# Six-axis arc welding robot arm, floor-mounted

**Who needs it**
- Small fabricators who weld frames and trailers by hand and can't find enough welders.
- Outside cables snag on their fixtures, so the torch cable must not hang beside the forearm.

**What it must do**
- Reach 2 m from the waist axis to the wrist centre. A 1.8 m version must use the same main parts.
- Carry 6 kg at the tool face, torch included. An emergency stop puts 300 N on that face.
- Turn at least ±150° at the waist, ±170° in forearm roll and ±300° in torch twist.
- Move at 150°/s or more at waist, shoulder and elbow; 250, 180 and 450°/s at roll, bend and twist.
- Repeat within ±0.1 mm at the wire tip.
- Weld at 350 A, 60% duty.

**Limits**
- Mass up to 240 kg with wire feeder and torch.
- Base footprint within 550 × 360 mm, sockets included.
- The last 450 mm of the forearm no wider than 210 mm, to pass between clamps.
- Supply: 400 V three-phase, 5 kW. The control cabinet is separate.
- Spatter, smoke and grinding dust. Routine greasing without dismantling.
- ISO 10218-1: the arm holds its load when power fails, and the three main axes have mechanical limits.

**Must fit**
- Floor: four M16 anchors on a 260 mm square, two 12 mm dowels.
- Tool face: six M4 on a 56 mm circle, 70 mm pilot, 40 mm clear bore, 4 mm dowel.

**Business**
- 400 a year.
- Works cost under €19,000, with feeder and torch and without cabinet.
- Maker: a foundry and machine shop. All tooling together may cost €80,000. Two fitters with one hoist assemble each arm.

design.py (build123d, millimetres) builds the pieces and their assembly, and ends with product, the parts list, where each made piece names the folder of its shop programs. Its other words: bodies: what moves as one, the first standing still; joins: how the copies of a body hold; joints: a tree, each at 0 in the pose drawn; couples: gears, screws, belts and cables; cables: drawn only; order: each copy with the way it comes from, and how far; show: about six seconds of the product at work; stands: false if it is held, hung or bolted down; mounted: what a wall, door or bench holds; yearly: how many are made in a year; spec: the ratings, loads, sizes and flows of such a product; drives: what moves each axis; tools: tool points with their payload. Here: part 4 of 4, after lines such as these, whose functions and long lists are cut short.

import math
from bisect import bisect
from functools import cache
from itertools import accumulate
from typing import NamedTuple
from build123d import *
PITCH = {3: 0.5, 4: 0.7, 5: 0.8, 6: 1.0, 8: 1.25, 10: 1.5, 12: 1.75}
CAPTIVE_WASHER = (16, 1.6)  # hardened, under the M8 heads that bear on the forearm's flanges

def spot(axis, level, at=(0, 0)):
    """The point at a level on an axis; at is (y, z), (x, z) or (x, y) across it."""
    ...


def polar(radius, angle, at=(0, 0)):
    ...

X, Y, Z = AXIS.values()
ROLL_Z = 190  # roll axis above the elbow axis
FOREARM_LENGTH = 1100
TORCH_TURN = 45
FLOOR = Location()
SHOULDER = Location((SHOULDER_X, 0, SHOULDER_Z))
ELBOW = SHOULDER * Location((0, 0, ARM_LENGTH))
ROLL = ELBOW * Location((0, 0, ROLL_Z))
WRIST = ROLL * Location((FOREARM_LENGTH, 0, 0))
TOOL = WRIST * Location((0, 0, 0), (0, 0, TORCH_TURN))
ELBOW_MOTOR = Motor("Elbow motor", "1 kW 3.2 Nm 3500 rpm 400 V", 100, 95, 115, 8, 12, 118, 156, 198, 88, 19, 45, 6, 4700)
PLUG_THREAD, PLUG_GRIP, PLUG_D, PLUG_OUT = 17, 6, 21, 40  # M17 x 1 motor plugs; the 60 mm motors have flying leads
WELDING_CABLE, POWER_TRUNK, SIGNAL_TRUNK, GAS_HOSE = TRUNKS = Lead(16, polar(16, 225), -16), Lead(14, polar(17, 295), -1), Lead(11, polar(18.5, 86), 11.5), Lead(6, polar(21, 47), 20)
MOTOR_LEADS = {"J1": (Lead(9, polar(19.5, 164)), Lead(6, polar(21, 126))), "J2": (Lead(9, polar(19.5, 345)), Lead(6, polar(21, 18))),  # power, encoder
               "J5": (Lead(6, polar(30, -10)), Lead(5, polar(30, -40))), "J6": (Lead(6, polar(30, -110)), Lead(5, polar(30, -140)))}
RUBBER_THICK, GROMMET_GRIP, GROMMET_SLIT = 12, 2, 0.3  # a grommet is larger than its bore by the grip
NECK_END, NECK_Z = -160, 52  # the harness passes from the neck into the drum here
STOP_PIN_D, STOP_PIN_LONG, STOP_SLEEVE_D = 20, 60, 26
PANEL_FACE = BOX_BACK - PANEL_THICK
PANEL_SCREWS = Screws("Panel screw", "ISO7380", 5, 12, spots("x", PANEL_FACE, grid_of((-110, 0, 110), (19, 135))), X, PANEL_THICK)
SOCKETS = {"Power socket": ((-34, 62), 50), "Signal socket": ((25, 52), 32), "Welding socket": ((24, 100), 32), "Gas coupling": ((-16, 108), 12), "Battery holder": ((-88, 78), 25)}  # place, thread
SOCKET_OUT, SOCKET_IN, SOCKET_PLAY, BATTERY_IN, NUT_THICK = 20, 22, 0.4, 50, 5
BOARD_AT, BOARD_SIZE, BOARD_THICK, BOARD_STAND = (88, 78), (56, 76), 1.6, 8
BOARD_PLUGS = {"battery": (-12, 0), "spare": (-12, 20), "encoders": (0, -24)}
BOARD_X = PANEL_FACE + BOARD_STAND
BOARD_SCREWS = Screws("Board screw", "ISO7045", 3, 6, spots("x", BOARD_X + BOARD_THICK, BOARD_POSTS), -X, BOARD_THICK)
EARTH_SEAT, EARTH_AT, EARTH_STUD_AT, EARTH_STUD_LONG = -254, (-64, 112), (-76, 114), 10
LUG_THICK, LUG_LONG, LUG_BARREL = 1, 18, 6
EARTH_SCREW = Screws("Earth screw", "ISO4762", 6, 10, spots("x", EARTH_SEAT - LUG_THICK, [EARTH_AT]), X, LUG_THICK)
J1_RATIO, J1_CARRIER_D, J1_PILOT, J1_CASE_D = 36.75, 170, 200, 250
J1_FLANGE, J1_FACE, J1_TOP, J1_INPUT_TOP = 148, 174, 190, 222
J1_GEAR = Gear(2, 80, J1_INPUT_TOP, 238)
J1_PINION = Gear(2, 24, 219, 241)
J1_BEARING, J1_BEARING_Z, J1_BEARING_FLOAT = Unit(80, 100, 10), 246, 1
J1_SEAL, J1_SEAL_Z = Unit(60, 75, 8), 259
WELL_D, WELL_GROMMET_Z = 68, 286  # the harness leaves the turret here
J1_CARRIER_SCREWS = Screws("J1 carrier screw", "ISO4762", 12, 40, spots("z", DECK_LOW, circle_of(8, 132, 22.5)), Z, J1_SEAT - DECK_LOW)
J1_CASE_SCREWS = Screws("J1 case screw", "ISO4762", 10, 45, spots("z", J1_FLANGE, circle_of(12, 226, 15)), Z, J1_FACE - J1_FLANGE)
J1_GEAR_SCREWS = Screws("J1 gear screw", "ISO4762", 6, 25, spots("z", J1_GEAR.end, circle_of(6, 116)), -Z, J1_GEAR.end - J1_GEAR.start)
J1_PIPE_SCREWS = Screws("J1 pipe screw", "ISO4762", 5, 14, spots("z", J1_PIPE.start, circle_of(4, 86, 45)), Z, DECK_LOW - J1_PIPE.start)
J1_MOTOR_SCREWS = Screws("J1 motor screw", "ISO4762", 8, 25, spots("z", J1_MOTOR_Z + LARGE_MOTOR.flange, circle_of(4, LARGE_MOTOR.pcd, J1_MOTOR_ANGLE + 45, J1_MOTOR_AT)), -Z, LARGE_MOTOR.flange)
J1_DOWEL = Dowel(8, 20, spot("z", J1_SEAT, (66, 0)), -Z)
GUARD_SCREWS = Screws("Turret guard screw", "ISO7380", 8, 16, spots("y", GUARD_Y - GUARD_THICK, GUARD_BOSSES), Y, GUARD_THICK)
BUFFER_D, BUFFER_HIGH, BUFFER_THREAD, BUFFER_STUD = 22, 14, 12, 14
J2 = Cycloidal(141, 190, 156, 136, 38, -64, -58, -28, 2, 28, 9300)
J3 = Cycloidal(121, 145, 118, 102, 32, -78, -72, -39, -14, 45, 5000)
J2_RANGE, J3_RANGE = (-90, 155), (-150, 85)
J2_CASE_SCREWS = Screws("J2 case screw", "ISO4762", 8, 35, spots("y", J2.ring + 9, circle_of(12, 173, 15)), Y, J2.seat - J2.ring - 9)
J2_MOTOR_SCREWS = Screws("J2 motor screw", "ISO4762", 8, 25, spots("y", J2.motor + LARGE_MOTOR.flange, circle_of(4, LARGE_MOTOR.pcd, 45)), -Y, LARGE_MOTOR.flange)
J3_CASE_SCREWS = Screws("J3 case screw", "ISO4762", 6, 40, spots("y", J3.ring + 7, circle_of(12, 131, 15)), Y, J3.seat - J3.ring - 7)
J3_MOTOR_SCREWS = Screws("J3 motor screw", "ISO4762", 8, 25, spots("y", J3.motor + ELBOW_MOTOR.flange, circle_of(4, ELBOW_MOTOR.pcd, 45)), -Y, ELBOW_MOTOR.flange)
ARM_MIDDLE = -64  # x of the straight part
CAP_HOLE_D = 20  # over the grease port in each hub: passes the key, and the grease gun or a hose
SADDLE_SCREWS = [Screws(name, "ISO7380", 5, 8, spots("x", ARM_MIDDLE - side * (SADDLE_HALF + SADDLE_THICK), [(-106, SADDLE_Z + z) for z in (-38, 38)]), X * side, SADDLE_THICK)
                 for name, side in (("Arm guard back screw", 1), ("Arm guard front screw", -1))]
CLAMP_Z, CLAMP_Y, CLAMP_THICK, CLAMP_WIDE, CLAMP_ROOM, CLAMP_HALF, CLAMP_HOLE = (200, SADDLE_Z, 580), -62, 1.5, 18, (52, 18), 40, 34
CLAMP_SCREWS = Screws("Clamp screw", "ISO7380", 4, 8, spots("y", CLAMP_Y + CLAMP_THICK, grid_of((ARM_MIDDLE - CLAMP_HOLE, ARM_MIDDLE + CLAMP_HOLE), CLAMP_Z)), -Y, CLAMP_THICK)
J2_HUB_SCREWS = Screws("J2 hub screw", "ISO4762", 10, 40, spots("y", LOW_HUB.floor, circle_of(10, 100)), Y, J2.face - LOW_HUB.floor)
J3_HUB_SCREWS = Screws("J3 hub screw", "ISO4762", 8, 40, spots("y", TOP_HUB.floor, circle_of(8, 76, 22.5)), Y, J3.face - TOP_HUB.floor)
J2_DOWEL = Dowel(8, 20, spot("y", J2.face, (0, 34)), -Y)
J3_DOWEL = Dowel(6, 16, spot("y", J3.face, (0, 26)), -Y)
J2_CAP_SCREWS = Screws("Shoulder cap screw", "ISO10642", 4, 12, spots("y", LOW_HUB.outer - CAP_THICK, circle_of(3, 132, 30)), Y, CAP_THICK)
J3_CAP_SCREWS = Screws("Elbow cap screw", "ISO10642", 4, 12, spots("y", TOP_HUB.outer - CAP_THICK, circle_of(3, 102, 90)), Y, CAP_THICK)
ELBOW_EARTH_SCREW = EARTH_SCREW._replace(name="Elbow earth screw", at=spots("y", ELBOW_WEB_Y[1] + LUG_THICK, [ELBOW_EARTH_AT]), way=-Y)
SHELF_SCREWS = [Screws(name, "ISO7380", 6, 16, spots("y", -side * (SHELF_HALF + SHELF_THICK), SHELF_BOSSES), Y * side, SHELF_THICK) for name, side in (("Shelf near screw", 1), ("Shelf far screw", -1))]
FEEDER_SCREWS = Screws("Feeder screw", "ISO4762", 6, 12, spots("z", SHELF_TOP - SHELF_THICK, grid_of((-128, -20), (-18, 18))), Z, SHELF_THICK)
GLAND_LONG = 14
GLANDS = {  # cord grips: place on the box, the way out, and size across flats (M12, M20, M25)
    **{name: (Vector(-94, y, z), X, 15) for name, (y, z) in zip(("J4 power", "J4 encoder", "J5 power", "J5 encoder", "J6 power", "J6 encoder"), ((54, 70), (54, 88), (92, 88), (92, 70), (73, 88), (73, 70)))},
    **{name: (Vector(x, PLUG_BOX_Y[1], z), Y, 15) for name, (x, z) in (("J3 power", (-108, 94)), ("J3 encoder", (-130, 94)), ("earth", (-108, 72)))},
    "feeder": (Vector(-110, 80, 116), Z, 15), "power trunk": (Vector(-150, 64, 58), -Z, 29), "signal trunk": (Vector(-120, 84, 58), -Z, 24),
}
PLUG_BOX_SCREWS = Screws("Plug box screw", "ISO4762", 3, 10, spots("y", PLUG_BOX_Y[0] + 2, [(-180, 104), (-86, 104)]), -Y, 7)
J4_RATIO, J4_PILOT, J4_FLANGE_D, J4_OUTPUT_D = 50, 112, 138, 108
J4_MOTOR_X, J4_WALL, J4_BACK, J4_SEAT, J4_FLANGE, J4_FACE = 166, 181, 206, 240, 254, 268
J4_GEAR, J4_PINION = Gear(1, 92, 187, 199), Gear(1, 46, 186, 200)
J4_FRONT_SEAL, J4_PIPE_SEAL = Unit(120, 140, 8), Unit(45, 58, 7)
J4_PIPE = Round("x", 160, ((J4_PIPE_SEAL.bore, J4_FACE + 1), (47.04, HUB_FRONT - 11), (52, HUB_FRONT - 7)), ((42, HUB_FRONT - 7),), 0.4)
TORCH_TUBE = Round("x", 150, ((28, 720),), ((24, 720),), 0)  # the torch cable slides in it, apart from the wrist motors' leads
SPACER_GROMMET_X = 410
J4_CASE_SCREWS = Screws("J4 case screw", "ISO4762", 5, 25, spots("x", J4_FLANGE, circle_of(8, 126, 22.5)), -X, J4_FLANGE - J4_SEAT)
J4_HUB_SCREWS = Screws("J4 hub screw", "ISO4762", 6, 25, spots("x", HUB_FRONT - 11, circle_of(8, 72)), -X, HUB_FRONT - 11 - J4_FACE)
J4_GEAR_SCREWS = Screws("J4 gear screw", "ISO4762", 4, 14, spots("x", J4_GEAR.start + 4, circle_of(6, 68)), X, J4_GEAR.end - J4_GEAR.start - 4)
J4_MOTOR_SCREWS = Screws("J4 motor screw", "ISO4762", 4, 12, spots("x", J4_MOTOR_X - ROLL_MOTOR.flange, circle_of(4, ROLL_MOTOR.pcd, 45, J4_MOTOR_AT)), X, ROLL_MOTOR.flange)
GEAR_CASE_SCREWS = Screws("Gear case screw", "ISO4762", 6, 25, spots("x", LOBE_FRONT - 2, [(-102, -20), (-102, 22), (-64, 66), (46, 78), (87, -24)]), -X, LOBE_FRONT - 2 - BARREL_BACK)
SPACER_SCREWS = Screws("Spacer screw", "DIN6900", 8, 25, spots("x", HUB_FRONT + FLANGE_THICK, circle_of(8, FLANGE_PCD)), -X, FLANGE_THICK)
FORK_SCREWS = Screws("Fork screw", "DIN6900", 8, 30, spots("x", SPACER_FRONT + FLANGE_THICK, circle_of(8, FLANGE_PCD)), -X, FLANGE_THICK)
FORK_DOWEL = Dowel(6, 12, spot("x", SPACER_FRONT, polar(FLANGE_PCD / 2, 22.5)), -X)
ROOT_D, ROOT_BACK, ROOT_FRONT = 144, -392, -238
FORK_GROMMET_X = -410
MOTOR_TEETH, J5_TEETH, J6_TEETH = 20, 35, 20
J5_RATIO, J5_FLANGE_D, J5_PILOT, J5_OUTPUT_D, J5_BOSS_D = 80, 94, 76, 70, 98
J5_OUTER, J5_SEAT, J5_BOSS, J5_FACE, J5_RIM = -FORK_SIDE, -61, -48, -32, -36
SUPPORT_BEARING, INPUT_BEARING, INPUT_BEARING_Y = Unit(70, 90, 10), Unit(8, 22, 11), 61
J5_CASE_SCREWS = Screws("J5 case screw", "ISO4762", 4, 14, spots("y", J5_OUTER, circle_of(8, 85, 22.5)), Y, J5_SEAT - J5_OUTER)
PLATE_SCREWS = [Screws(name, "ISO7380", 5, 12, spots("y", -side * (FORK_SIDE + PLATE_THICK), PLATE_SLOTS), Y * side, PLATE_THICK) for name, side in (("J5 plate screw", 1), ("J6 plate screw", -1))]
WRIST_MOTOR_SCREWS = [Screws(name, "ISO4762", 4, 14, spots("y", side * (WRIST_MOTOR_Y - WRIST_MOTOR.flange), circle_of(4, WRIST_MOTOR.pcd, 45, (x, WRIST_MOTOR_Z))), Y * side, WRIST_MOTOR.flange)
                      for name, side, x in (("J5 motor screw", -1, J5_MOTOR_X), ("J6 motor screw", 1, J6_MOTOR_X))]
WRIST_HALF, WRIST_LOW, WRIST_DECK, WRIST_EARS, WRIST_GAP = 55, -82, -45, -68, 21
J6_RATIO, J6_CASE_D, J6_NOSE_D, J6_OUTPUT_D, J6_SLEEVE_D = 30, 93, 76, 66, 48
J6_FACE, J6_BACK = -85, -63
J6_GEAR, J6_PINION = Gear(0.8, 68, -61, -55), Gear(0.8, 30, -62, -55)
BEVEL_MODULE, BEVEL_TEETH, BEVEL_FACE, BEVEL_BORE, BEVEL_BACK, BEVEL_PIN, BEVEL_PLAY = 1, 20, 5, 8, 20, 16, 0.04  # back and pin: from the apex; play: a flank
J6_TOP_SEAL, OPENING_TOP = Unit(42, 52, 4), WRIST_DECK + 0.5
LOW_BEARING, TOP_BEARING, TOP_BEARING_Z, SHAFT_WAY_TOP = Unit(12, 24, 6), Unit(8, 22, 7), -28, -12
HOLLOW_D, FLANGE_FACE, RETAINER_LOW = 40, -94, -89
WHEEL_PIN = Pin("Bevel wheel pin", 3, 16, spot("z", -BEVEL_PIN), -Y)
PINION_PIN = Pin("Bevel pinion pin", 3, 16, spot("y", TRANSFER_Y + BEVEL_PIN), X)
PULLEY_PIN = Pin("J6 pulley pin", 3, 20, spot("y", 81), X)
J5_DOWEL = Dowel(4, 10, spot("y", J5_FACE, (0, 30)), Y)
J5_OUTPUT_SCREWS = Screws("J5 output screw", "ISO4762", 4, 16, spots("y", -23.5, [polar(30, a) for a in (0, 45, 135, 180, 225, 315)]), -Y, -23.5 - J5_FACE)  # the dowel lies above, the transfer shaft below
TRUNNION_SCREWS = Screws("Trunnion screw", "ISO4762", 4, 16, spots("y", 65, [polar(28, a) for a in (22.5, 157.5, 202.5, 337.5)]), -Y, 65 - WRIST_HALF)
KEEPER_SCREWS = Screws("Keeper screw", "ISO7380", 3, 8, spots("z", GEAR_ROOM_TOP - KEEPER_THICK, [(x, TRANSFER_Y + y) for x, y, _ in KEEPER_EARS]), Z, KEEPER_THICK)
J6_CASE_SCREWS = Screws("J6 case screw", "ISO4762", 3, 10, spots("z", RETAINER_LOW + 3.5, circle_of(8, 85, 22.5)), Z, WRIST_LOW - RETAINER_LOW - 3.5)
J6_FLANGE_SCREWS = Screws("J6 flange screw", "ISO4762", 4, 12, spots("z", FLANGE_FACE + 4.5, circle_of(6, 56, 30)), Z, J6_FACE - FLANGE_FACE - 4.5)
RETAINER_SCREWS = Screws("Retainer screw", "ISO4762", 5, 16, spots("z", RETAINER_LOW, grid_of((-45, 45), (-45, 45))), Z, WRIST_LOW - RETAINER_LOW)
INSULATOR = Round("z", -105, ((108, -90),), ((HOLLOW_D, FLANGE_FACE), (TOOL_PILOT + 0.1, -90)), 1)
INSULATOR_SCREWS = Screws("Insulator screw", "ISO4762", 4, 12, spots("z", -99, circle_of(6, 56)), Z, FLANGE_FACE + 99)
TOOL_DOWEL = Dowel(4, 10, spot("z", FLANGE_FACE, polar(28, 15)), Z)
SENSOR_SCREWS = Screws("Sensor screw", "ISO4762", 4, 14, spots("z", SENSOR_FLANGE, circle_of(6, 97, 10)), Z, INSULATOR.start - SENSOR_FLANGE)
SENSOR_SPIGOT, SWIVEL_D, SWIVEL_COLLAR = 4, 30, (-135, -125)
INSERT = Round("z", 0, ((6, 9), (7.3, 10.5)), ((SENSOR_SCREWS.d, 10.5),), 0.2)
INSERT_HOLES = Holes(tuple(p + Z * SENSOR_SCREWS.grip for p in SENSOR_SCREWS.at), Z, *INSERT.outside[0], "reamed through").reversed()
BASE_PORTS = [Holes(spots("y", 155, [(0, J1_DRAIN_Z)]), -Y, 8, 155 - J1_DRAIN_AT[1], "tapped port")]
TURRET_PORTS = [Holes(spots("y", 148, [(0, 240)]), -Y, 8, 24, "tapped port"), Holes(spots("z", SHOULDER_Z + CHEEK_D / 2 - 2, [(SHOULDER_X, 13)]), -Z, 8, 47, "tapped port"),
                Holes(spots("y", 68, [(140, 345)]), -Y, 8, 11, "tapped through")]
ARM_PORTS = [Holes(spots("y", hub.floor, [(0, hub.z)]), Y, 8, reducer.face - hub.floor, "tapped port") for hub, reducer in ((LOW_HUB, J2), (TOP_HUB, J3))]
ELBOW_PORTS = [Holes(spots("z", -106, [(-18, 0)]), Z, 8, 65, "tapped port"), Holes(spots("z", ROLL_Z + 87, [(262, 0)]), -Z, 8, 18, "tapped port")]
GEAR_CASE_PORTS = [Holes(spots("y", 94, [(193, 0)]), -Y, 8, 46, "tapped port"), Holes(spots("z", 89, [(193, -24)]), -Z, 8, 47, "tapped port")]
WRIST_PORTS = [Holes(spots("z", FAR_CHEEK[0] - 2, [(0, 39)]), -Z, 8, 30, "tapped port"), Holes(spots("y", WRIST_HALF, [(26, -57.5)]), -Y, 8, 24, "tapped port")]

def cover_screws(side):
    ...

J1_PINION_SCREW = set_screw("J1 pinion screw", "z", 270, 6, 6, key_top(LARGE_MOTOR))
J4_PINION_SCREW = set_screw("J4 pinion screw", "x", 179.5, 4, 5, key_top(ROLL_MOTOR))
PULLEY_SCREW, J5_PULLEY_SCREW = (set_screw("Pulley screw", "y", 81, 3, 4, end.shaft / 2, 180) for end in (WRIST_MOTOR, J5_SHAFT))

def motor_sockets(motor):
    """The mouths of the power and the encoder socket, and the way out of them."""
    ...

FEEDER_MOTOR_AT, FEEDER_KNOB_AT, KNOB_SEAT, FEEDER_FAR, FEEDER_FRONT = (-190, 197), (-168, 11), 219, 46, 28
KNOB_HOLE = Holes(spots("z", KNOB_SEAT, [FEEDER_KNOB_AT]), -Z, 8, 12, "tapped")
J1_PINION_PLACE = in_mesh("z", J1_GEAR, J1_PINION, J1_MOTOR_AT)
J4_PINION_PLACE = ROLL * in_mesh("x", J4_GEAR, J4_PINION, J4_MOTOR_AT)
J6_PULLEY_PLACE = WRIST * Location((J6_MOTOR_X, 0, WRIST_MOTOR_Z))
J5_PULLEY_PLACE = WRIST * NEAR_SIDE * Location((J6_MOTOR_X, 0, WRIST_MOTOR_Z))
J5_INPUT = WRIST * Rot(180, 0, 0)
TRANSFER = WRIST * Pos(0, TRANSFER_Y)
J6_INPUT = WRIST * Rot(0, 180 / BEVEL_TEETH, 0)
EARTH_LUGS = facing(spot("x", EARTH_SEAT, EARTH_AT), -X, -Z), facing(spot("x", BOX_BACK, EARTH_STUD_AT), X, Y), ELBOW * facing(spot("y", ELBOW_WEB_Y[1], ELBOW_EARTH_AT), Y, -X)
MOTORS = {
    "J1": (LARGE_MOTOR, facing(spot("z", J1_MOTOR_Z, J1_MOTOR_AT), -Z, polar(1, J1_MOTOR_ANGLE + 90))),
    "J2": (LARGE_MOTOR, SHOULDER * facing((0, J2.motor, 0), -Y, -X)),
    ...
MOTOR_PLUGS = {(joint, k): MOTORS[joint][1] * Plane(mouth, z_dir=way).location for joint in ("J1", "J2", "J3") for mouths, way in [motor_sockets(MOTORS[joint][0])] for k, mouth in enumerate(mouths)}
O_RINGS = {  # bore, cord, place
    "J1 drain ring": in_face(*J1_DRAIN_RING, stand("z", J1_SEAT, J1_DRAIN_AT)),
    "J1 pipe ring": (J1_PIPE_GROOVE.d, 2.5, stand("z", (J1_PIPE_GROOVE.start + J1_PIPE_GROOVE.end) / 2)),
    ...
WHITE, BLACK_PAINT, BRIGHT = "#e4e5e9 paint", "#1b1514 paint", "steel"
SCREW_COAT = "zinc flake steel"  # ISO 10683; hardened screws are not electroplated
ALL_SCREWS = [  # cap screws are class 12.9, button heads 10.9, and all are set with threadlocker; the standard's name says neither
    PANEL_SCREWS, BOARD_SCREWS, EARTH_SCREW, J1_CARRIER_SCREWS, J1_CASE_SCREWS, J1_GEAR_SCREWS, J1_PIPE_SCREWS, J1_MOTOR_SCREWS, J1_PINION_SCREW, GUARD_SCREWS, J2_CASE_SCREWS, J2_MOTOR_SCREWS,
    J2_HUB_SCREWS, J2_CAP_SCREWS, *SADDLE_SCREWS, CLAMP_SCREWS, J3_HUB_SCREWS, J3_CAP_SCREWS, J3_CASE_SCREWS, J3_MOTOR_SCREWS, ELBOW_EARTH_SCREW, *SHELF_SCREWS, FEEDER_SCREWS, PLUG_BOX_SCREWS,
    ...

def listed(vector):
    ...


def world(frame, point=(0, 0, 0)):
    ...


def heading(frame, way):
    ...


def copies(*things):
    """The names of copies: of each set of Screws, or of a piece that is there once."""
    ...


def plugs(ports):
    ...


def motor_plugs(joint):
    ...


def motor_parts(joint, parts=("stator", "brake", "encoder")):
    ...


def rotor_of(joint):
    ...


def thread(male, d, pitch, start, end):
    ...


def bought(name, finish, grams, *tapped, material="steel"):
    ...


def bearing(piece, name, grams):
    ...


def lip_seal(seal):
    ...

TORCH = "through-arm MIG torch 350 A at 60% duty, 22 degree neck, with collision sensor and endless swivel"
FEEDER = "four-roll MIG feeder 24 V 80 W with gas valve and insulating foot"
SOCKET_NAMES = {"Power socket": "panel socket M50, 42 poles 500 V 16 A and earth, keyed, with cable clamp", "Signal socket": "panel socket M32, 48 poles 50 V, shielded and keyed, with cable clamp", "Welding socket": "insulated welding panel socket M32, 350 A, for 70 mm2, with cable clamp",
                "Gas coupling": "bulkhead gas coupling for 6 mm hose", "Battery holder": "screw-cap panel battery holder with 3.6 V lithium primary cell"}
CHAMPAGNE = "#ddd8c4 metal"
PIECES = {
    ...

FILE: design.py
    "Motor plug": {**bought(f"keyed servo motor plug M{PLUG_THREAD} with cord grip, 630 V 14 A", "black plastic", 40, material="zinc"), "threads": [thread(False, PLUG_THREAD, 1, (0, 0, -PLUG_GRIP), (0, 0, 0))]},
    **bearing("J1 bearing", "deep groove ball bearing 6816, 80 x 100 x 10", 150),
    **bearing("Support bearing", "sealed deep groove ball bearing 6814, 70 x 90 x 10", 135),
    **bearing("Input bearing", "sealed double-row angular contact ball bearing 30/8, 8 x 22 x 11", 20),
    **bearing("Lower bearing", "BEARING 6901", None),
    **bearing("Upper bearing", "BEARING 608", None),
    **{name: bought(f"case-hardened straight bevel gear, module {BEVEL_MODULE}, {BEVEL_TEETH} teeth, 1:1, with pin hole", BRIGHT, 13) for name in ("Bevel wheel", "Bevel pinion")},
    **{pin.name: bought(f"coiled spring pin ISO 8748 {pin.d} x {pin.length}", BRIGHT, pin.d ** 2 * pin.length / 200, material="spring steel") for pin in (WHEEL_PIN, PINION_PIN, PULLEY_PIN)},
    "Circlip": bought("circlip DIN 471 12 x 1", "blackened steel", 0.5, material="spring steel"),
    "J5 belt": bought("toothed belt HTD 775-5M-9", "black rubber", 28, material="rubber CR"),
    "J6 belt": bought("toothed belt HTD 600-5M-9", "black rubber", 22, material="rubber CR"),
    "J1 pipe seal": lip_seal(J1_SEAL), "J4 pipe seal": lip_seal(J4_PIPE_SEAL), "J4 hub seal": lip_seal(J4_FRONT_SEAL), "J6 upper seal": lip_seal(J6_TOP_SEAL),
    **{name: {"bought": f"ORING {d}x{cord}"} for name, (d, cord, _) in O_RINGS.items()},
    "Buffer": {**bought(f"stop bolt M{BUFFER_THREAD} x {BUFFER_STUD}, class 12.9, its head in a polyurethane sleeve", "black rubber", 34), "threads": [thread(True, BUFFER_THREAD, PITCH[BUFFER_THREAD], (0, 0, 0), (0, 0, -BUFFER_STUD))]},
    "J1 stop pin": {"bought": f"ISO2338 {STOP_PIN_D}x{STOP_PIN_LONG}"},
    "J1 stop sleeve": bought(f"polyurethane tube {STOP_PIN_D} x {STOP_SLEEVE_D}, 90 Shore A", "#c9cacd rubber", 9, material="TPU"),
    "Sensor insert": {**bought("headed, knurled press-in insert M4", "brass", 1.6, material="brass"), "threads": [thread(False, SENSOR_SCREWS.d, PITCH[SENSOR_SCREWS.d], (0, 0, 0), (0, 0, INSERT.end))]},
    **{s.name: {**bought(f"socket cap screw M{s.d} x {s.length}, class 12.9, with captive hardened washer DIN 6900", SCREW_COAT, 9 + s.length / 3),
                "threads": [thread(True, s.d, PITCH[s.d], (0, 0, 0), (0, 0, CAPTIVE_WASHER[1] - s.length))]} for s in (SPACER_SCREWS, FORK_SCREWS)},
    "Earth terminal": bought("toothed ring terminal M6 for 2.5 mm2", "nickel", 2, material="brass"),
    "Earth stud": {"bought": f"STUD M{EARTH_SCREW.d}x{EARTH_STUD_LONG}"},
    "Earth nut": {"bought": f"ISO4032 M{EARTH_SCREW.d}"},
    **{name: {**bought(SOCKET_NAMES[name], "nickel", 4 * d, material="brass"), "threads": [thread(True, d, 1.5, (0, 0, 0), (0, 0, 11))]} for name, (_, d) in SOCKETS.items()},
    **{name + " nut": {**bought(f"lock nut M{d} x 1.5", "nickel", d / 2, material="brass"), "threads": [thread(False, d, 1.5, (0, 0, 0), (0, 0, NUT_THICK))]} for name, (_, d) in SOCKETS.items()},
    "Plug box": bought("harness junction box with keyed plugs inside and twelve cord grips, 500 V 10 A", "black plastic", 420, material="PA6-GF30"),
    "Wire feeder": bought(FEEDER, BLACK_PAINT, 4700, KNOB_HOLE),
    "Wire feeder foot": bought(FEEDER, "black plastic", 200, FEEDER_SCREWS.tapped, material="PA6-GF30"),
    "Wire feeder knob": {**bought(FEEDER, "#b4b6b9 plastic", 25, material="PA6"), "threads": [thread(True, 8, 1.25, KNOB_HOLE.at[0], KNOB_HOLE.at[0] - Z * 10)]},
    "Collision sensor": bought(TORCH, CHAMPAGNE, 750, material="aluminium"),
    "Torch swivel": bought(TORCH, "brass", 140, material="brass"),
    "Sensor lamp": bought(TORCH, "#d8232a plastic", 0.3, material="PC"),
    "Torch clamp screw": bought(TORCH, "blackened steel", 1),
    "Neck ring screw": bought(TORCH, "blackened steel", 0.2),
    "Sensor boot": bought(TORCH, "black rubber", 70, material="rubber CR"),
    "Torch body": bought(TORCH, CHAMPAGNE, 600, material="brass"),
    "Torch neck": bought(TORCH, "chrome", 330, material="copper"),
    "Neck ring": bought(TORCH, "#e6df2c plastic", 10, material="PA6"),
    "Gas nozzle": bought(TORCH, "chrome", 55, material="copper"),
    "Contact tip": bought(TORCH, "copper", 20, material="copper"),
    "Standoff": {"bought": f"STANDOFF M3x{BOARD_STAND}"},
    "Grease plug": {"bought": "ISO4026 M8x8"},
    "Cap plug": bought(f"ribbed rubber plug for a {CAP_HOLE_D} mm hole, NBR", "black rubber", 5, material="rubber NBR"),
    **{name: {"bought": f"ISO2338 {pin.d}x{pin.length}"} for name, pin in (("J1 dowel", J1_DOWEL), ("J2 dowel", J2_DOWEL), ("J3 dowel", J3_DOWEL), ("Flange dowel", FORK_DOWEL), ("J5 dowel", J5_DOWEL), ("Tool dowel", TOOL_DOWEL))},
    **{s.name: {"bought": f"{s.standard} M{s.d}x{s.length}", "finish": SCREW_COAT} for s in ALL_SCREWS},
}

CLAMPS = range(1, len(CLAMP_Z) + 1)
INSERTS = [f"Sensor insert-{k + 1}" for k in range(len(INSERT_HOLES.at))]
TORCH_PARTS = copies("Collision sensor", "Sensor lamp", "Sensor boot", "Torch body", "Torch clamp screw", "Torch neck", "Neck ring", "Neck ring screw-1", "Neck ring screw-2", "Gas nozzle", "Contact tip")
BODIES = {
    "base": copies("Base"),
    "turret": copies("Turret", "J1 reducer case", "J1 case ring", J1_CASE_SCREWS, "J1 bearing outer ring", "J1 pipe seal", *motor_parts("J1"), "J1 motor ring", J1_MOTOR_SCREWS, "Turret guard", GUARD_SCREWS,
                     "Buffer-1", *plugs(TURRET_PORTS), "J1 grommet-2", "J2 reducer case", "J2 case ring", J2_CASE_SCREWS, *motor_parts("J2"), "J2 motor ring", J2_MOTOR_SCREWS,
                     *motor_plugs("J1"), *motor_plugs("J2")),
    "lower arm": copies("Lower arm", "J2 reducer output", "J2 dowel", J2_HUB_SCREWS, "Shoulder cap", J2_CAP_SCREWS, "Arm guard", *SADDLE_SCREWS, *(f"Harness clamp-{k}" for k in CLAMPS), CLAMP_SCREWS,
                        *(f"Clamp cushion-{k}" for k in CLAMPS), "Buffer-4", *plugs(ARM_PORTS), "J2 hub ring", "J3 hub ring", "J3 reducer output", "J3 dowel", J3_HUB_SCREWS, "Elbow cap", J3_CAP_SCREWS, "Cap plug-1", "Cap plug-2"),
    "elbow": copies("Elbow housing", "J3 reducer case", "J3 case ring", J3_CASE_SCREWS, *motor_parts("J3"), "J3 motor ring", J3_MOTOR_SCREWS, "Buffer-2", "Buffer-3", *plugs(ELBOW_PORTS), "Earth terminal-3", ELBOW_EARTH_SCREW,
                    "Feeder shelf", *SHELF_SCREWS, "Wire feeder", "Wire feeder foot", "Wire feeder knob", FEEDER_SCREWS, "Plug box", PLUG_BOX_SCREWS, "J4 reducer case", "J4 case ring", J4_CASE_SCREWS, "J4 gear case",
                    GEAR_CASE_SCREWS, *motor_parts("J4"), "J4 motor ring", J4_MOTOR_SCREWS, "J4 pipe seal", "J4 hub seal", *plugs(GEAR_CASE_PORTS), *motor_plugs("J3")),
    "forearm": copies("Fork", "Fork grommet-1", "Fork grommet-2", "Lead grommet-1", "Lead grommet-2", "Torch cable tube",
                      "J4 reducer output", "Roll hub", J4_HUB_SCREWS, "J4 cable pipe", "Flange dowel-1", "Flange dowel-2", "Forearm spacer", SPACER_SCREWS, FORK_SCREWS, "Cover gasket-1",
                      "Cover gasket-2", "Near cover", "Far cover", cover_screws(-1), cover_screws(1), "Motor plate-1", "Motor plate-2", *PLATE_SCREWS, *motor_parts("J5"), *motor_parts("J6"),
                      *WRIST_MOTOR_SCREWS, "J5 belt", "J6 belt", "J5 reducer case", "J5 case ring", J5_CASE_SCREWS, "Support bearing outer ring"),
    "wrist": copies("Wrist body", "J5 reducer output", "J5 dowel", J5_OUTPUT_SCREWS, *plugs(WRIST_PORTS), "Trunnion", TRUNNION_SCREWS, "Support bearing inner ring", "Input bearing outer ring", "Lower bearing outer ring",
                    "Upper bearing outer ring", "Bearing keeper", KEEPER_SCREWS, "J6 upper seal", "J6 reducer case", J6_CASE_SCREWS, "Bearing retainer", RETAINER_SCREWS),
    "tool": copies("Tool flange", "Flange ring", "J6 reducer output", J6_FLANGE_SCREWS, "Tool dowel-1", "Tool dowel-2", "Torch insulator", INSULATOR_SCREWS, *INSERTS, SENSOR_SCREWS, *TORCH_PARTS),
    "torch swivel": copies("Torch swivel"),
    "J1 input": copies("J1 reducer input", "J1 centre gear", J1_GEAR_SCREWS, "J1 bearing inner ring"),
    "J1 rotor": copies(rotor_of("J1"), "J1 pinion", J1_PINION_SCREW),
    "J2 rotor": copies(rotor_of("J2"), "J2 reducer input"),
    "J3 rotor": copies(rotor_of("J3"), "J3 reducer input"),
    "J4 input": copies("J4 wave generator", "J4 gear", J4_GEAR_SCREWS),
    "J4 rotor": copies(rotor_of("J4"), "J4 pinion", J4_PINION_SCREW),
    "J5 input": copies("J5 wave generator", "J5 pulley", "Pulley screw-3"),
    "J5 rotor": copies(rotor_of("J5"), "Motor pulley-1", "Pulley screw-1"),
    "J6 generator": copies("J6 wave generator", "J6 gear"),
    "J6 transfer": copies("Transfer shaft", "Lower bearing inner ring", "Circlip", "Upper bearing inner ring", "Bevel wheel", WHEEL_PIN.name),
    "J6 input": copies("J6 input shaft", "Input bearing inner ring", "Bevel pinion", PINION_PIN.name, "J6 pulley", PULLEY_PIN.name),
    "J6 rotor": copies(rotor_of("J6"), "Motor pulley-2", "Pulley screw-2"),
}

PRESSED = [
    *(("Connector plate", f"Standoff-{k}") for k in range(1, 5)), ("Connector plate", "Earth stud"),
    ("Base", "J1 grommet-1"), ("Turret", "J1 grommet-2"), ("Fork", "Fork grommet-1"), ("Forearm spacer", "Fork grommet-2"), ("Base", "J1 stop pin"), ("J1 stop pin", "J1 stop sleeve"),
    *(pair for k in (1, 2) for pair in (("Fork", f"Lead grommet-{k}"), (f"Fork grommet-{k}", "Torch cable tube"))),
    ("Wrist body", "J5 dowel"), ("Torch insulator", "Tool dowel-2"), *(("Torch insulator", name) for name in INSERTS), ("J6 wave generator", "J6 gear"),
    ("Base", "J1 dowel"), ("Lower arm", "J2 dowel"), ("Lower arm", "J3 dowel"), ("Roll hub", "Flange dowel-1"), ("Forearm spacer", "Flange dowel-2"), ("Tool flange", "Tool dowel"),
    ("Turret", "J1 pipe seal"), ("J4 gear case", "J4 pipe seal"), ("Elbow housing", "J4 hub seal"), ("Wrist body", "J6 upper seal"),
    ("J1 centre gear", "J1 bearing inner ring"), ("Fork", "Support bearing outer ring"), ("Trunnion", "Support bearing inner ring"),
    ("Trunnion", "Input bearing outer ring"), ("J6 input shaft", "Input bearing inner ring"), ("Transfer shaft", "Upper bearing inner ring"),
    ("Transfer shaft", "Lower bearing inner ring"), ("Roll hub", "J4 cable pipe"), ("Shoulder cap", "Cap plug-1"), ("Elbow cap", "Cap plug-2"),
    *((piece, pin.name) for pin, *pieces in ((WHEEL_PIN, "Transfer shaft", "Bevel wheel"), (PINION_PIN, "J6 input shaft", "Bevel pinion"), (PULLEY_PIN, "J6 input shaft", "J6 pulley")) for piece in pieces),
]
GLUED = [*((f"Harness clamp-{k}", f"Clamp cushion-{k}") for k in CLAMPS), ("Wrist body", "Upper bearing outer ring")]


def hinge(name, on, moves, frame, at, axis, limits=None):
    return {"name": name, "type": "hinge", "on": on, "moves": moves, "at": world(frame, at), "axis": listed(axis), **({"range": limits} if limits else {})}


JOINTS = [
    hinge("J1", "base", "turret", FLOOR, (0, 0, J1_FLANGE), Z, [-170, 170]),
    hinge("J2", "turret", "lower arm", SHOULDER, (0, J2.seat, 0), Y, list(J2_RANGE)),
    hinge("J3", "lower arm", "elbow", ELBOW, (0, J3.seat, 0), Y, list(J3_RANGE)),
    hinge("J4", "elbow", "forearm", ROLL, (J4_FLANGE, 0, 0), X, [-190, 190]),
    hinge("J5", "forearm", "wrist", WRIST, (0, 0, 0), Y, [-195, 40]),
    hinge("J6", "wrist", "tool", WRIST, (0, 0, WRIST_LOW), Z, [-360 - TORCH_TURN, 360 - TORCH_TURN]),
    hinge("torch swivel", "tool", "torch swivel", WRIST, (0, 0, SWIVEL_COLLAR[1]), Z),
    hinge("J1 input", "turret", "J1 input", FLOOR, (0, 0, J1_BEARING_Z), Z),
    hinge("J1 rotor", "turret", "J1 rotor", MOTORS["J1"][1], (0, 0, 0), Z),
    hinge("J2 rotor", "turret", "J2 rotor", MOTORS["J2"][1], (0, 0, 0), Y),
    hinge("J3 rotor", "elbow", "J3 rotor", MOTORS["J3"][1], (0, 0, 0), Y),
    hinge("J4 input", "elbow", "J4 input", ROLL, (J4_BACK, 0, 0), X),
    hinge("J4 rotor", "elbow", "J4 rotor", MOTORS["J4"][1], (0, 0, 0), X),
    hinge("J5 input", "forearm", "J5 input", WRIST, (0, J5_OUTER, 0), Y),
    hinge("J5 rotor", "forearm", "J5 rotor", MOTORS["J5"][1], (0, 0, 0), Y),
    hinge("J6 generator", "wrist", "J6 generator", WRIST, (0, 0, J6_BACK), Z),
    hinge("J6 transfer", "wrist", "J6 transfer", TRANSFER, (0, 0, TOP_BEARING_Z), Z),
    hinge("J6 input", "wrist", "J6 input", WRIST, (0, INPUT_BEARING_Y, 0), Y),
    hinge("J6 rotor", "forearm", "J6 rotor", MOTORS["J6"][1], (0, 0, 0), Y),
]


def couple(follows, drive, ratio, *between, **more):
    return {"follows": follows, "drive": drive, "ratio": ratio, "between": copies(*between), **more}


COUPLES = [
    couple("J1 input", "J1", -J1_RATIO, "J1 reducer input", "J1 reducer carrier", unit=True),
    couple("J1 rotor", "J1 input", -J1_GEAR.teeth / J1_PINION.teeth, "J1 pinion", "J1 centre gear"),
    couple("J2 rotor", "J2", J2.ratio, "J2 reducer input", "J2 reducer output", unit=True),
    couple("J3 rotor", "J3", -J3.ratio, "J3 reducer input", "J3 reducer output", unit=True),
    couple("J4 input", "J4", -J4_RATIO, "J4 wave generator", "J4 reducer output", unit=True),
    couple("J4 rotor", "J4 input", -J4_GEAR.teeth / J4_PINION.teeth, "J4 pinion", "J4 gear"),
    couple("J5 input", "J5", -J5_RATIO, "J5 wave generator", "J5 reducer output", unit=True),
    couple("J5 rotor", "J5 input", J5_TEETH / MOTOR_TEETH, "Motor pulley-1", "J5 pulley", belt="J5 belt-1"),
    couple("J6 generator", "J6", -J6_RATIO, "J6 wave generator", "J6 reducer output", unit=True),
    couple("J6 transfer", "J6 generator", -J6_GEAR.teeth / J6_PINION.teeth, "Transfer shaft", "J6 gear"),
    couple("J6 input", "J6 transfer", 1, "Bevel pinion", "Bevel wheel"),
    couple("J6 rotor", "J6 input", J6_TEETH / MOTOR_TEETH, "Motor pulley-2", "J6 pulley", belt="J6 belt-1"),  # this rotor also turns as J5 bends, which the controller cancels; a couple has one drive
]

# Rated: about the motor's torque x ratio x 0.8 (0.6 through a strain wave), or the reducer's rating if that is less; J6 is set lower still. The drives limit the peaks to what the gearing bears; J1's ordinary moves are held to 850 Nm, which spares the lower arm, and the rest is for emergency stops
DRIVES = [{"joint": joint, "by": motor_parts(joint, ("stator", "rotor")), "rated": rated, "peak": peak, "speed": speed, "brake": True, **({"with": "J5"} if joint == "J6" else {})}
          for joint, rated, peak, speed in (("J1", 780, 1950, 171), ("J2", 784, 1960, 171), ("J3", 305, 830, 171), ("J4", 76, 150, 294), ("J5", 44, 80, 206), ("J6", 19, 40, 520))]


def put(way, travel, *things):
    return {"put": copies(*things), "from": listed(way), "travel": travel}


def first(*things):
    return {"put": copies(*things)}


def driven(screws, frame=FLOOR, only=None, travel=None):
    return {"put": [only] if only else copies(screws), "from": heading(frame, -screws.way), "travel": travel or screws.length + 6}


def laid_in(screws, frame=FLOOR):
    """The screws of a flange round a long body: each comes in from the side, then along its hole."""
    sideways = [Vector(heading(frame, p - screws.way * p.dot(screws.way))) * 80 for p in screws.at]
    return [{"put": [name], "path": [listed(Vector(heading(frame, -screws.way)) * (screws.length + 6)), listed(side)]} for name, side in zip(copies(screws), sideways)]


def group(name, way, travel, *steps):
    """Built aside, then put in as one."""
    return [{"group": name, "steps": [s for step in steps for s in (step if isinstance(step, list) else [step])]}, {"put": ["@" + name], "from": listed(way), "travel": travel}]


def whole_motor(joint):
    return motor_parts(joint, ("stator", "rotor", "brake", "encoder"))


def rings(piece, copy=1):
    return f"{piece} inner ring-{copy}", f"{piece} outer ring-{copy}"


def plugs_in(ports, travel=14):
    return [put(-port.way, travel, name) for port, name in zip(ports, plugs(ports))]


def plug_in(joint):
    return put(heading(MOTOR_PLUGS[joint, 0], Z), 15, *motor_plugs(joint))


def punched(pin, frame, travel):
    return put(heading(frame, -pin.way), travel, pin.name)


def wrist_drive(joint, k, side, place):
    out = Y * side
    return [*group(f"{joint} drive", out, 140, first(f"Motor plate-{k + 1}"), put(-out, 40, *whole_motor(joint)), driven(WRIST_MOTOR_SCREWS[k]), put(out, 25, f"Motor pulley-{k + 1}"), driven(PULLEY_SCREW, place, f"Pulley screw-{k + 1}")),
            {"put": [f"{joint} belt-1"], "in_place": "wound"},  # slipped over the pulleys, and tightened by sliding the plate in its slots
            driven(PLATE_SCREWS[k]), put(-Z, 70, f"Lead grommet-{k + 1}"),
            put(out, 30, f"Cover gasket-{k + 1}"), put(out, 40, ("Near cover", "Far cover")[k]), driven(cover_screws(side))]


ORDER = [
    first("Base"), put(Z, 30, "J1 dowel"), put(Z, 35, "J1 stop pin"), put(Z, 40, "J1 stop sleeve"), *plugs_in(BASE_PORTS),
    # the turret is hoisted on by eyes in its ears, onto a base that stands on an open trestle, for the screws from below; before the lower arm goes on, the trestle is anchored to the floor and the base bolted to it
    *group("turret", Z, 110, first("Turret"), put(-Z, 110, "J1 pipe seal"),
           group("J1 reducer", -Z, 110, first("J1 reducer carrier", "J1 reducer case", "J1 reducer input"), put(Z, 60, "J1 case ring"), put(-Z, 10, "J1 drain ring"),
                 group("J1 centre gear", Z, 20, first("J1 centre gear"), put(Z, 20, *rings("J1 bearing"))), driven(J1_GEAR_SCREWS)),
           driven(J1_CASE_SCREWS), put(-Z, 30, "Buffer-1"), plugs_in(TURRET_PORTS)),
    driven(J1_CARRIER_SCREWS), *group("J1 pipe", -Z, 280, first("J1 cable pipe"), put(Z, 160, "J1 pipe ring")), driven(J1_PIPE_SCREWS),
    {"put": ["J1 grommet-1"], "path": [[-110, 0, 0], [0, 0, 25], [-60, 0, 0]]}, put(Z, 90, "J1 grommet-2"),  # laid round the harness as that is pulled in
    *group("J1 motor", Z, 160, first(*whole_motor("J1")), put(-Z, 70, "J1 motor ring"), put(-Z, 60, "J1 pinion"), driven(J1_PINION_SCREW, J1_PINION_PLACE)), driven(J1_MOTOR_SCREWS),
    *group("J2 reducer", -Y, 110, first("J2 reducer case", "J2 reducer output", "J2 reducer input"), put(Y, 60, "J2 case ring"), put(-Y, 10, "J2 hub ring")), driven(J2_CASE_SCREWS),
    *group("J2 motor", Y, 110, first(*whole_motor("J2")), put(-Y, 70, "J2 motor ring")), driven(J2_MOTOR_SCREWS), plug_in("J1"), plug_in("J2"),
    *group("lower arm", -Y, 100, first("Lower arm"), put(Y, 25, "J2 dowel", "J3 dowel", "Buffer-4"), plugs_in(ARM_PORTS, 30), put(-Y, 40, "Arm guard"), driven(SADDLE_SCREWS[0]), driven(SADDLE_SCREWS[1]),
           *(group(f"clamp {k}", Y, 20, first(f"Harness clamp-{k}"), put(-Y, 20, f"Clamp cushion-{k}")) for k in CLAMPS), driven(CLAMP_SCREWS)),
    driven(J2_HUB_SCREWS), put(-Y, 20, "Shoulder cap"), driven(J2_CAP_SCREWS), put(-Y, 20, "Cap plug-1"),
    *group("elbow", Y, 120, first("Elbow housing"),
           group("J3 reducer", -Y, 90, first("J3 reducer case", "J3 reducer output", "J3 reducer input"), put(Y, 70, "J3 case ring"), put(-Y, 10, "J3 hub ring")), driven(J3_CASE_SCREWS),
           group("J3 motor", Y, 60, first(*whole_motor("J3")), put(-Y, 60, "J3 motor ring")), driven(J3_MOTOR_SCREWS, travel=ELBOW_MOTOR.length + 20),
           plug_in("J3"), put(-Y, 25, "Buffer-2", "Buffer-3"), plugs_in(ELBOW_PORTS), put(Y, 45, "Earth terminal-3"), driven(ELBOW_EARTH_SCREW),
           group("J4 reducer", X, 110, first("J4 reducer case", "J4 reducer output", "J4 wave generator"), put(-X, 60, "J4 case ring"), put(-X, 20, "J4 gear"), driven(J4_GEAR_SCREWS)), driven(J4_CASE_SCREWS),
           group("J4 gear case", -X, 40, first("J4 gear case"), put(X, 45, "J4 pipe seal"), plugs_in(GEAR_CASE_PORTS)), driven(GEAR_CASE_SCREWS),
           group("J4 motor", -X, 170, first(*whole_motor("J4")), put(X, 40, "J4 motor ring"), put(X, 30, "J4 pinion"), driven(J4_PINION_SCREW, J4_PINION_PLACE)), driven(J4_MOTOR_SCREWS),
           put(X, 20, "J4 hub seal"), group("roll hub", X, 130, first("Roll hub"), put(X, 140, "J4 cable pipe"), put(X, 15, "Flange dowel-1")), driven(J4_HUB_SCREWS)),
    driven(J3_HUB_SCREWS), put(-Y, 20, "Elbow cap"), driven(J3_CAP_SCREWS), put(-Y, 20, "Cap plug-2"),
    put(X, 20, "Forearm spacer"), *laid_in(SPACER_SCREWS), put(X, 15, "Flange dowel-2"), put(X, 50, "Fork grommet-2"),
    *group("wrist", X, 20, first("Fork"), put(-X, 270, "Fork grommet-1"),
           group("wrist body", -Z, 130, first("Wrist body"), put(-Y, 15, "J5 dowel"), put(-Z, 45, "J6 upper seal"),
                 group("transfer shaft", -Z, 90, first("Transfer shaft"), put(Z, 55, "Bearing keeper"), put(Z, 55, *rings("Lower bearing")),
                       {"put": ["Circlip-1"], "in_place": "opened"}, put(Z, 30, *rings("Upper bearing")), put(Z, 20, "Bevel wheel"), punched(WHEEL_PIN, TRANSFER, 25)),
                 driven(KEEPER_SCREWS), plugs_in(WRIST_PORTS),
                 group("J6 reducer", -Z, 45, first("J6 reducer case", "J6 reducer output", "J6 wave generator"), put(Z, 12, "J6 gear"), put(-Z, 12, "Bearing retainer"), driven(J6_CASE_SCREWS)), driven(RETAINER_SCREWS),
                 put(-Z, 12, "Flange ring"), group("tool flange", -Z, 55, first("Tool flange"), put(-Z, 12, "Tool dowel-1")), driven(J6_FLANGE_SCREWS)),
           group("J5 reducer", -Y, 50, first("J5 reducer case", "J5 reducer output", "J5 wave generator"), put(Y, 40, "J5 case ring"), put(-Y, 20, "J5 pulley"), driven(J5_PULLEY_SCREW, J5_INPUT, "Pulley screw-3", 30)),
           driven(J5_CASE_SCREWS), driven(J5_OUTPUT_SCREWS, travel=115),
           group("trunnion", Y, 30, first("Trunnion"), put(-Y, 25, *rings("Support bearing")), put(-Y, 35, *rings("Input bearing")),
                 group("input shaft", -Y, 45, first("J6 input shaft"), put(-Y, 20, "Bevel pinion"), punched(PINION_PIN, J6_INPUT, 25))),
           driven(TRUNNION_SCREWS), put(Y, 20, "J6 pulley"), punched(PULLEY_PIN, J6_INPUT, 60),
           wrist_drive("J5", 0, -1, J5_PULLEY_PLACE), wrist_drive("J6", 1, 1, J6_PULLEY_PLACE)),
    *laid_in(FORK_SCREWS), put(-X, 640, "Torch cable tube"),
    *group("feeder", -X, 260, first("Feeder shelf"), put(Z, 20, "Wire feeder", "Wire feeder foot", "Wire feeder knob"), driven(FEEDER_SCREWS)), driven(SHELF_SCREWS[0]), driven(SHELF_SCREWS[1]),
    put(Y, 20, "Plug box"), driven(PLUG_BOX_SCREWS),
    *group("insulator", -Z, 20, first("Torch insulator"), put(Z, 20, *INSERTS), put(-Z, 12, "Tool dowel-2")), driven(INSULATOR_SCREWS),
    put(-Z, 20, *TORCH_PARTS, "Torch swivel"), *laid_in(SENSOR_SCREWS, TOOL),
    put(-Y, 60, "Turret guard"), driven(GUARD_SCREWS),
    put(-X, 60, "Earth terminal-1"), driven(EARTH_SCREW),
    *group("connector plate", -X, 60, first("Connector plate"), put(-X, 12, *(f"Standoff-{k}" for k in range(1, 5)), "Earth stud"), put(-X, 60, *SOCKETS), put(X, 55, *(name + " nut" for name in SOCKETS)),
           put(X, 15, "Earth terminal-2"), put(X, 15, "Earth nut"), put(X, 15, "Battery board"), driven(BOARD_SCREWS)), driven(PANEL_SCREWS),
]

# The controller, with the six drives, the 24 V supply and the two-channel stop circuit, stands in its own cabinet; its stop button
# takes the drives' power away and lets every brake fall in, and each drive trips on its motor's overload. All cables in the arm are torsion-rated
#   Rail                      Source                    Current     Goes through
#   400 V three-phase, x 6    one drive for each motor  see below   power socket
#   24 V brakes               controller                3.2 A       power socket, a pair in each motor lead
#   5 V encoders, RS-485      one drive for each motor  0.6 A       signal socket, a shielded lead for each encoder
#   3.6 V encoder memory      cell in the base          0.3 mA      battery board, signal socket, a pair in each encoder lead
#   24 V feeder, gas valve    welding source            4 A         power socket, power trunk, plug box, feeder lead
#   welding, up to 40 V       welding source            350 A, 60%  welding socket, 70 mm2 cable, feeder, torch cable, rotary coupling, arc; back by the work's own cable
#   earth                     controller                            power socket to base and plate, plug box to elbow, and a core to each motor's frame
#   Load              Driver or input               Rated / peak   Cable
#   J1, J2 motors     drives 1, 2, brakes 1, 2      5.5 / 14 A     own 9 mm lead, 4 x 1 mm2 and brake pair
#   J3 motor          drive 3, brake 3              3 / 9 A        power trunk, plug box, 7 mm lead, 4 x 0.5 mm2 and brake pair
#   J4 motor          drive 4, brake 4              1.3 / 4 A      power trunk, plug box, 6 mm lead, 4 x 0.34 mm2 and brake pair
#   J5, J6 motors     drives 5, 6, brakes 5, 6      0.8 / 2.4 A    power trunk, plug box, 6 mm leads through the J4 pipe
#   J1, J2 encoders   inputs of drives 1, 2         0.1 A          own 6 mm lead
#   J3..J6 encoders   inputs of drives 3..6         0.1 A          signal trunk, plug box, 5 mm leads
#   collision sensor  stop input, normally closed   10 mA          rotary coupling, pair in the torch cable, feeder lead, plug box, signal trunk
# Twist stays near 180 degrees a metre: J1's cables are held only at their sockets and at the arm's first clamp or their motor, the wrist's leads
# only at the plug box and under their motors. They are greased and sleeved. The rotary coupling takes J4's and J6's turns off the torch cable
# The wire comes from the user's drum by a conduit that hangs free to the feeder's inlet
FRAMES = {"base": FLOOR, "turret": FLOOR, "lower arm": SHOULDER, "elbow": ELBOW, "forearm": WRIST, "wrist": WRIST, "torch swivel": WRIST}
SOCKET_END, EARTH_GREEN = PANEL_FACE + SOCKET_IN, "#9fc32b plastic"


def via(body, point, way):
    return [body, world(FRAMES[body], point), heading(FRAMES[body], way)]


def cable(d, *through, finish="black rubber"):
    return {"d": d, "finish": finish, "through": list(through)}


def from_socket(name, y=0, z=0):
    return via("base", spot("x", SOCKET_END, SOCKETS[name][0]) + Vector(0, y, z), X)


def at_gland(name, sense=1):
    """The end in a cord grip of the plug box; sense is -1 for a cable that arrives there."""
    at, way, _ = GLANDS[name]
    return via("elbow", at + way * GLAND_LONG, way * sense)


def to_motor(body, joint, k):
    """The end in a motor's power plug (0) or encoder plug (1)."""
    motor, place = MOTORS[joint]
    mouths, way = motor_sockets(motor)
    return [body, world(place, mouths[k] + way * PLUG_OUT * ((joint, k) in MOTOR_PLUGS)), heading(place, -way)]


def up_the_pipe(lead):
    """Through the grommet in the base, round into the J1 pipe, and through the grommet in the turret's well."""
    x, y = lead.at
    return [*(via("base", (level, y, NECK_Z - x), X) for level in (NECK_END, -56)), via("base", (x, y, NECK_Z + 52), Z), *(via("turret", (x, y, z), Z) for z in (WELL_GROMMET_Z, 345))]


def in_harness(lead):
    """A cable of the flat harness: through J1, in a loop of 700 past J2, up the lower arm's inner face, and in a loop of 520 past J3."""
    held, flat = CLAMP_Y + lead.d / 2, (0.7, 0.7, 0)
    shoulder = ((2, 8, 430), (0, 0.2, 1)), ((-30, 54, 540), (-0.45, 0.5, 0.75)), ((-78, 108, 650), Z), ((-38, 68, 706), (0.7, -0.7, 0)), ((2, 28, 650), -Z), ((42, -12, 592), (0.7, -0.7, 0))
    arm = [(held, z + way * CLAMP_WIDE / 2) for z in CLAMP_Z for way in (-1, 1)]
    elbow = ((-122, -14, -102), (-0.8, 0.6, 0)), ((-204, 62, -150), (-0.75, 0.65, 0)), ((-250, 104, -90), Z), ((-200, 84, -24), (0.88, -0.35, 0.3))
    way = [*(("turret", *stop, flat) for stop in shoulder), *(("lower arm", (ARM_MIDDLE, y, z), Z, X) for y, z in arm), *(("elbow", *stop, flat) for stop in elbow)]
    return [*up_the_pipe(lead), *(via(body, Vector(point) + Vector(side) * lead.lane, ahead) for body, point, ahead, side in way)]


def to_waist(joint, k, start, *way):
    """A lead from a socket through the J1 pipe to a motor on the turret."""
    lead = MOTOR_LEADS[joint][k]
    return cable(lead.d, from_socket(("Power socket", "Signal socket")[k], *start), *up_the_pipe(lead), *(via("turret", *stop) for stop in way), to_motor("turret", joint, k))


def to_wrist(joint, k):
    """A lead from the plug box through the J4 pipe, beside the torch cable's tube, through both fork grommets, and up through the floor of the motors' window."""
    lead, end, name = MOTOR_LEADS[joint][k], to_motor("forearm", joint, k), f"{joint} {('power', 'encoder')[k]}"
    (y, z, _), out = Vector(lead.at).normalized() * 17.5, GLANDS[name][0]
    x, side, top = (WRIST.inverse() * Location(end[1])).position
    under = top - 3 - RUBBER_THICK
    return cable(lead.d, at_gland(name), via("elbow", (-20, out.Y, out.Z + 45), (0.6, -0.1, 0.8)), via("elbow", (50, y + 32, ROLL_Z + z - 8), (0.8, -0.6, 0.2)), via("elbow", (120, y, ROLL_Z + z), X),
                 via("elbow", (J4_PIPE.start, y, ROLL_Z + z), X), via("forearm", (J4_PIPE.end - FOREARM_LENGTH, y, z), X),
                 *(via("forearm", spot("x", level, lead.at), X) for level in (SPACER_GROMMET_X - FOREARM_LENGTH, FORK_GROMMET_X + RUBBER_THICK)),
                 via("forearm", (x - 22, side * 0.75, lead.at[1] / 2 - 8), (1, side / 100, 0)), via("forearm", (x, side, under), Z), end)


def to_earth(body, lug):
    return [body, world(lug, (LUG_LONG, 0, LUG_BARREL / 2)), heading(lug, -X)]


def on_board(plug, way):
    u, v = BOARD_PLUGS[plug]
    return via("base", spot("x", BOARD_X + BOARD_THICK + 7, (BOARD_AT[0] + u, BOARD_AT[1] + v)), way)


CABLES = [
    cable(POWER_TRUNK.d, from_socket("Power socket"), *in_harness(POWER_TRUNK), at_gland("power trunk", -1)),
    cable(SIGNAL_TRUNK.d, from_socket("Signal socket"), *in_harness(SIGNAL_TRUNK), at_gland("signal trunk", -1)),
    cable(WELDING_CABLE.d, from_socket("Welding socket"), *in_harness(WELDING_CABLE)[:-1], via("elbow", (-200, 112, 110), (0.35, 0, 1)), via("elbow", (-164, FEEDER_FAR, 180), -Y)),
    cable(GAS_HOSE.d, from_socket("Gas coupling"), *in_harness(GAS_HOSE), via("elbow", (-156, 118, 70), Z), via("elbow", (-136, FEEDER_FAR, 185), -Y)),
    to_waist("J1", 0, (10, -12), ((-4, 56, 385), (0.2, 1, 0.2)), ((-50, 160, 410), (-1, 0.3, 0.2)), ((-205, 125, 450), (-0.8, -0.6, 0.2)), ((-238, 50, 472), (0.2, -1, 0))),
    to_waist("J1", 1, (-2, 10), ((2, 62, 372), (0.2, 1, 0.1)), ((-50, 170, 420), (-1, 0.3, 0.4)), ((-205, 130, 480), (-0.8, -0.6, 0.2)), ((-238, 50, 504), (0.2, -1, 0))),
    to_waist("J2", 0, (-2, -16), ((26, 30, 420), (0, 0.7, 0.7)), ((28, 110, 440), (0, 1, -0.5)), ((12, 168, 368), (0, 0.5, -1)), ((46, 194, 326), (1, 0.1, 0))),
    to_waist("J2", 1, (-3, -10), ((22, 46, 410), (0, 0.7, 0.7)), ((10, 124, 446), (0, 1, -0.3)), ((12, 204, 372), (0, 0.5, -1)), ((48, 228, 322), (1, 0.2, 0))),
    cable(7, at_gland("J3 power"), via("elbow", (-82, 190, 112), (0.6, 0.8, 0)), to_motor("elbow", "J3", 0)),
    cable(5, at_gland("J3 encoder"), via("elbow", (-88, 215, 112), (0.7, 0.7, 0)), to_motor("elbow", "J3", 1)),
    cable(6, at_gland("J4 power"), via("elbow", (22, 58, 98), (1, 0, 0.3)), via("elbow", (55, 24, 114), (0, -1, 0.3)), via("elbow", (54, -16, 162), Z), to_motor("elbow", "J4", 0)),
    cable(5, at_gland("J4 encoder"), via("elbow", (20, 52, 106), (1, 0, 0.3)), via("elbow", (47, 24, 122), (0, -1, 0.3)), via("elbow", (46, -18, 163), Z), to_motor("elbow", "J4", 1)),
    *(to_wrist(joint, k) for joint in ("J5", "J6") for k in (0, 1)),
    cable(7, at_gland("feeder"), via("elbow", (-110, FEEDER_FAR, 160), -Y)),
    cable(22, via("elbow", (FEEDER_FRONT, 0, ROLL_Z), X), via("elbow", (TORCH_TUBE.start, 0, ROLL_Z), X), via("forearm", (TORCH_TUBE.end - FOREARM_LENGTH, 0, 0), X), via("forearm", (ROOT_FRONT, 0, -4), X),
          via("forearm", (-70, 0, 25), X), via("wrist", (0, 0, WRIST_DECK), -Z), via("torch swivel", (0, 0, INSULATOR.start), -Z)),
    cable(3, via("base", (-270, SOCKETS["Battery holder"][0][0] + 11.5, 78), Y), via("base", (-270, 60, 78), Y), on_board("battery", -X), finish="red plastic"),
    cable(3, on_board("encoders", X), via("base", (-268, 66, 54), -Y), via("base", (SOCKET_END - 4, SOCKETS["Signal socket"][0][0] + 15, 52), -Y), finish="red plastic"),
    cable(4, from_socket("Power socket", -16, 6), to_earth("base", EARTH_LUGS[0]), finish=EARTH_GREEN),
    cable(4, via("base", spot("x", SOCKET_END - 6, polar(24, 90, SOCKETS["Power socket"][0])), Z), to_earth("base", EARTH_LUGS[1]), finish=EARTH_GREEN),
    cable(4, at_gland("earth"), via("elbow", (-72, 126, 56), (0.8, -0.7, -0.1)), via("elbow", (-72, 44, 62), (-0.1, -1, 0.4)), to_earth("elbow", EARTH_LUGS[2]), finish=EARTH_GREEN),
]

product = {
    "name": "Six-axis arc welding robot",
    "yearly": 400,
    "pieces": PIECES,
    "bodies": BODIES,
    "joins": [[*copies(a, b), "press"] for a, b in PRESSED] + [[*copies(a, b), "glue"] for a, b in GLUED],
    "joints": JOINTS,
    "couples": COUPLES,
    "drives": DRIVES,
    "tools": [{"on": "Tool flange-1", "at": world(WRIST, (0, 0, FLANGE_FACE)), "payload_kg": 6}],
    "cables": CABLES,
    "order": ORDER,
    "show": [
        {"move": {"J1": -30, "J2": 22, "J3": 12, "J4": 35, "J5": -45, "J6": -120}, "seconds": 1.4},
        {"move": {"J1": 0, "J2": 16, "J3": 22, "J4": 0, "J5": -60, "J6": 0}, "seconds": 1.2, "steady": True},
        {"move": {"J1": 30, "J2": 22, "J3": 12, "J4": -35, "J5": -45, "J6": 120}, "seconds": 1.2, "steady": True},
        {"move": {"J1": 15, "J2": -15, "J3": -20, "J4": 0, "J5": -125, "J6": 250}, "seconds": 1.2},
        {"move": {"J1": 0, "J2": 0, "J3": 0, "J4": 0, "J5": 0, "J6": 0}, "seconds": 1.2},
    ],
    "stands": False,
    "mounted": ["Base-1"],  # anchored to the floor, inside a fenced cell
    "spec": {"grams": 210000, "volts": 400, "watts": 5000, "mates": [["Base-1", "holes 260"], ["Tool flange-1", "PCD 56"]],
             "loads": [{"on": "Tool flange-1", "newtons": 300, "way": [0, 0, -1], "at": world(WRIST, (0, 0, FLANGE_FACE))}]},  # the payload in an emergency stop
}
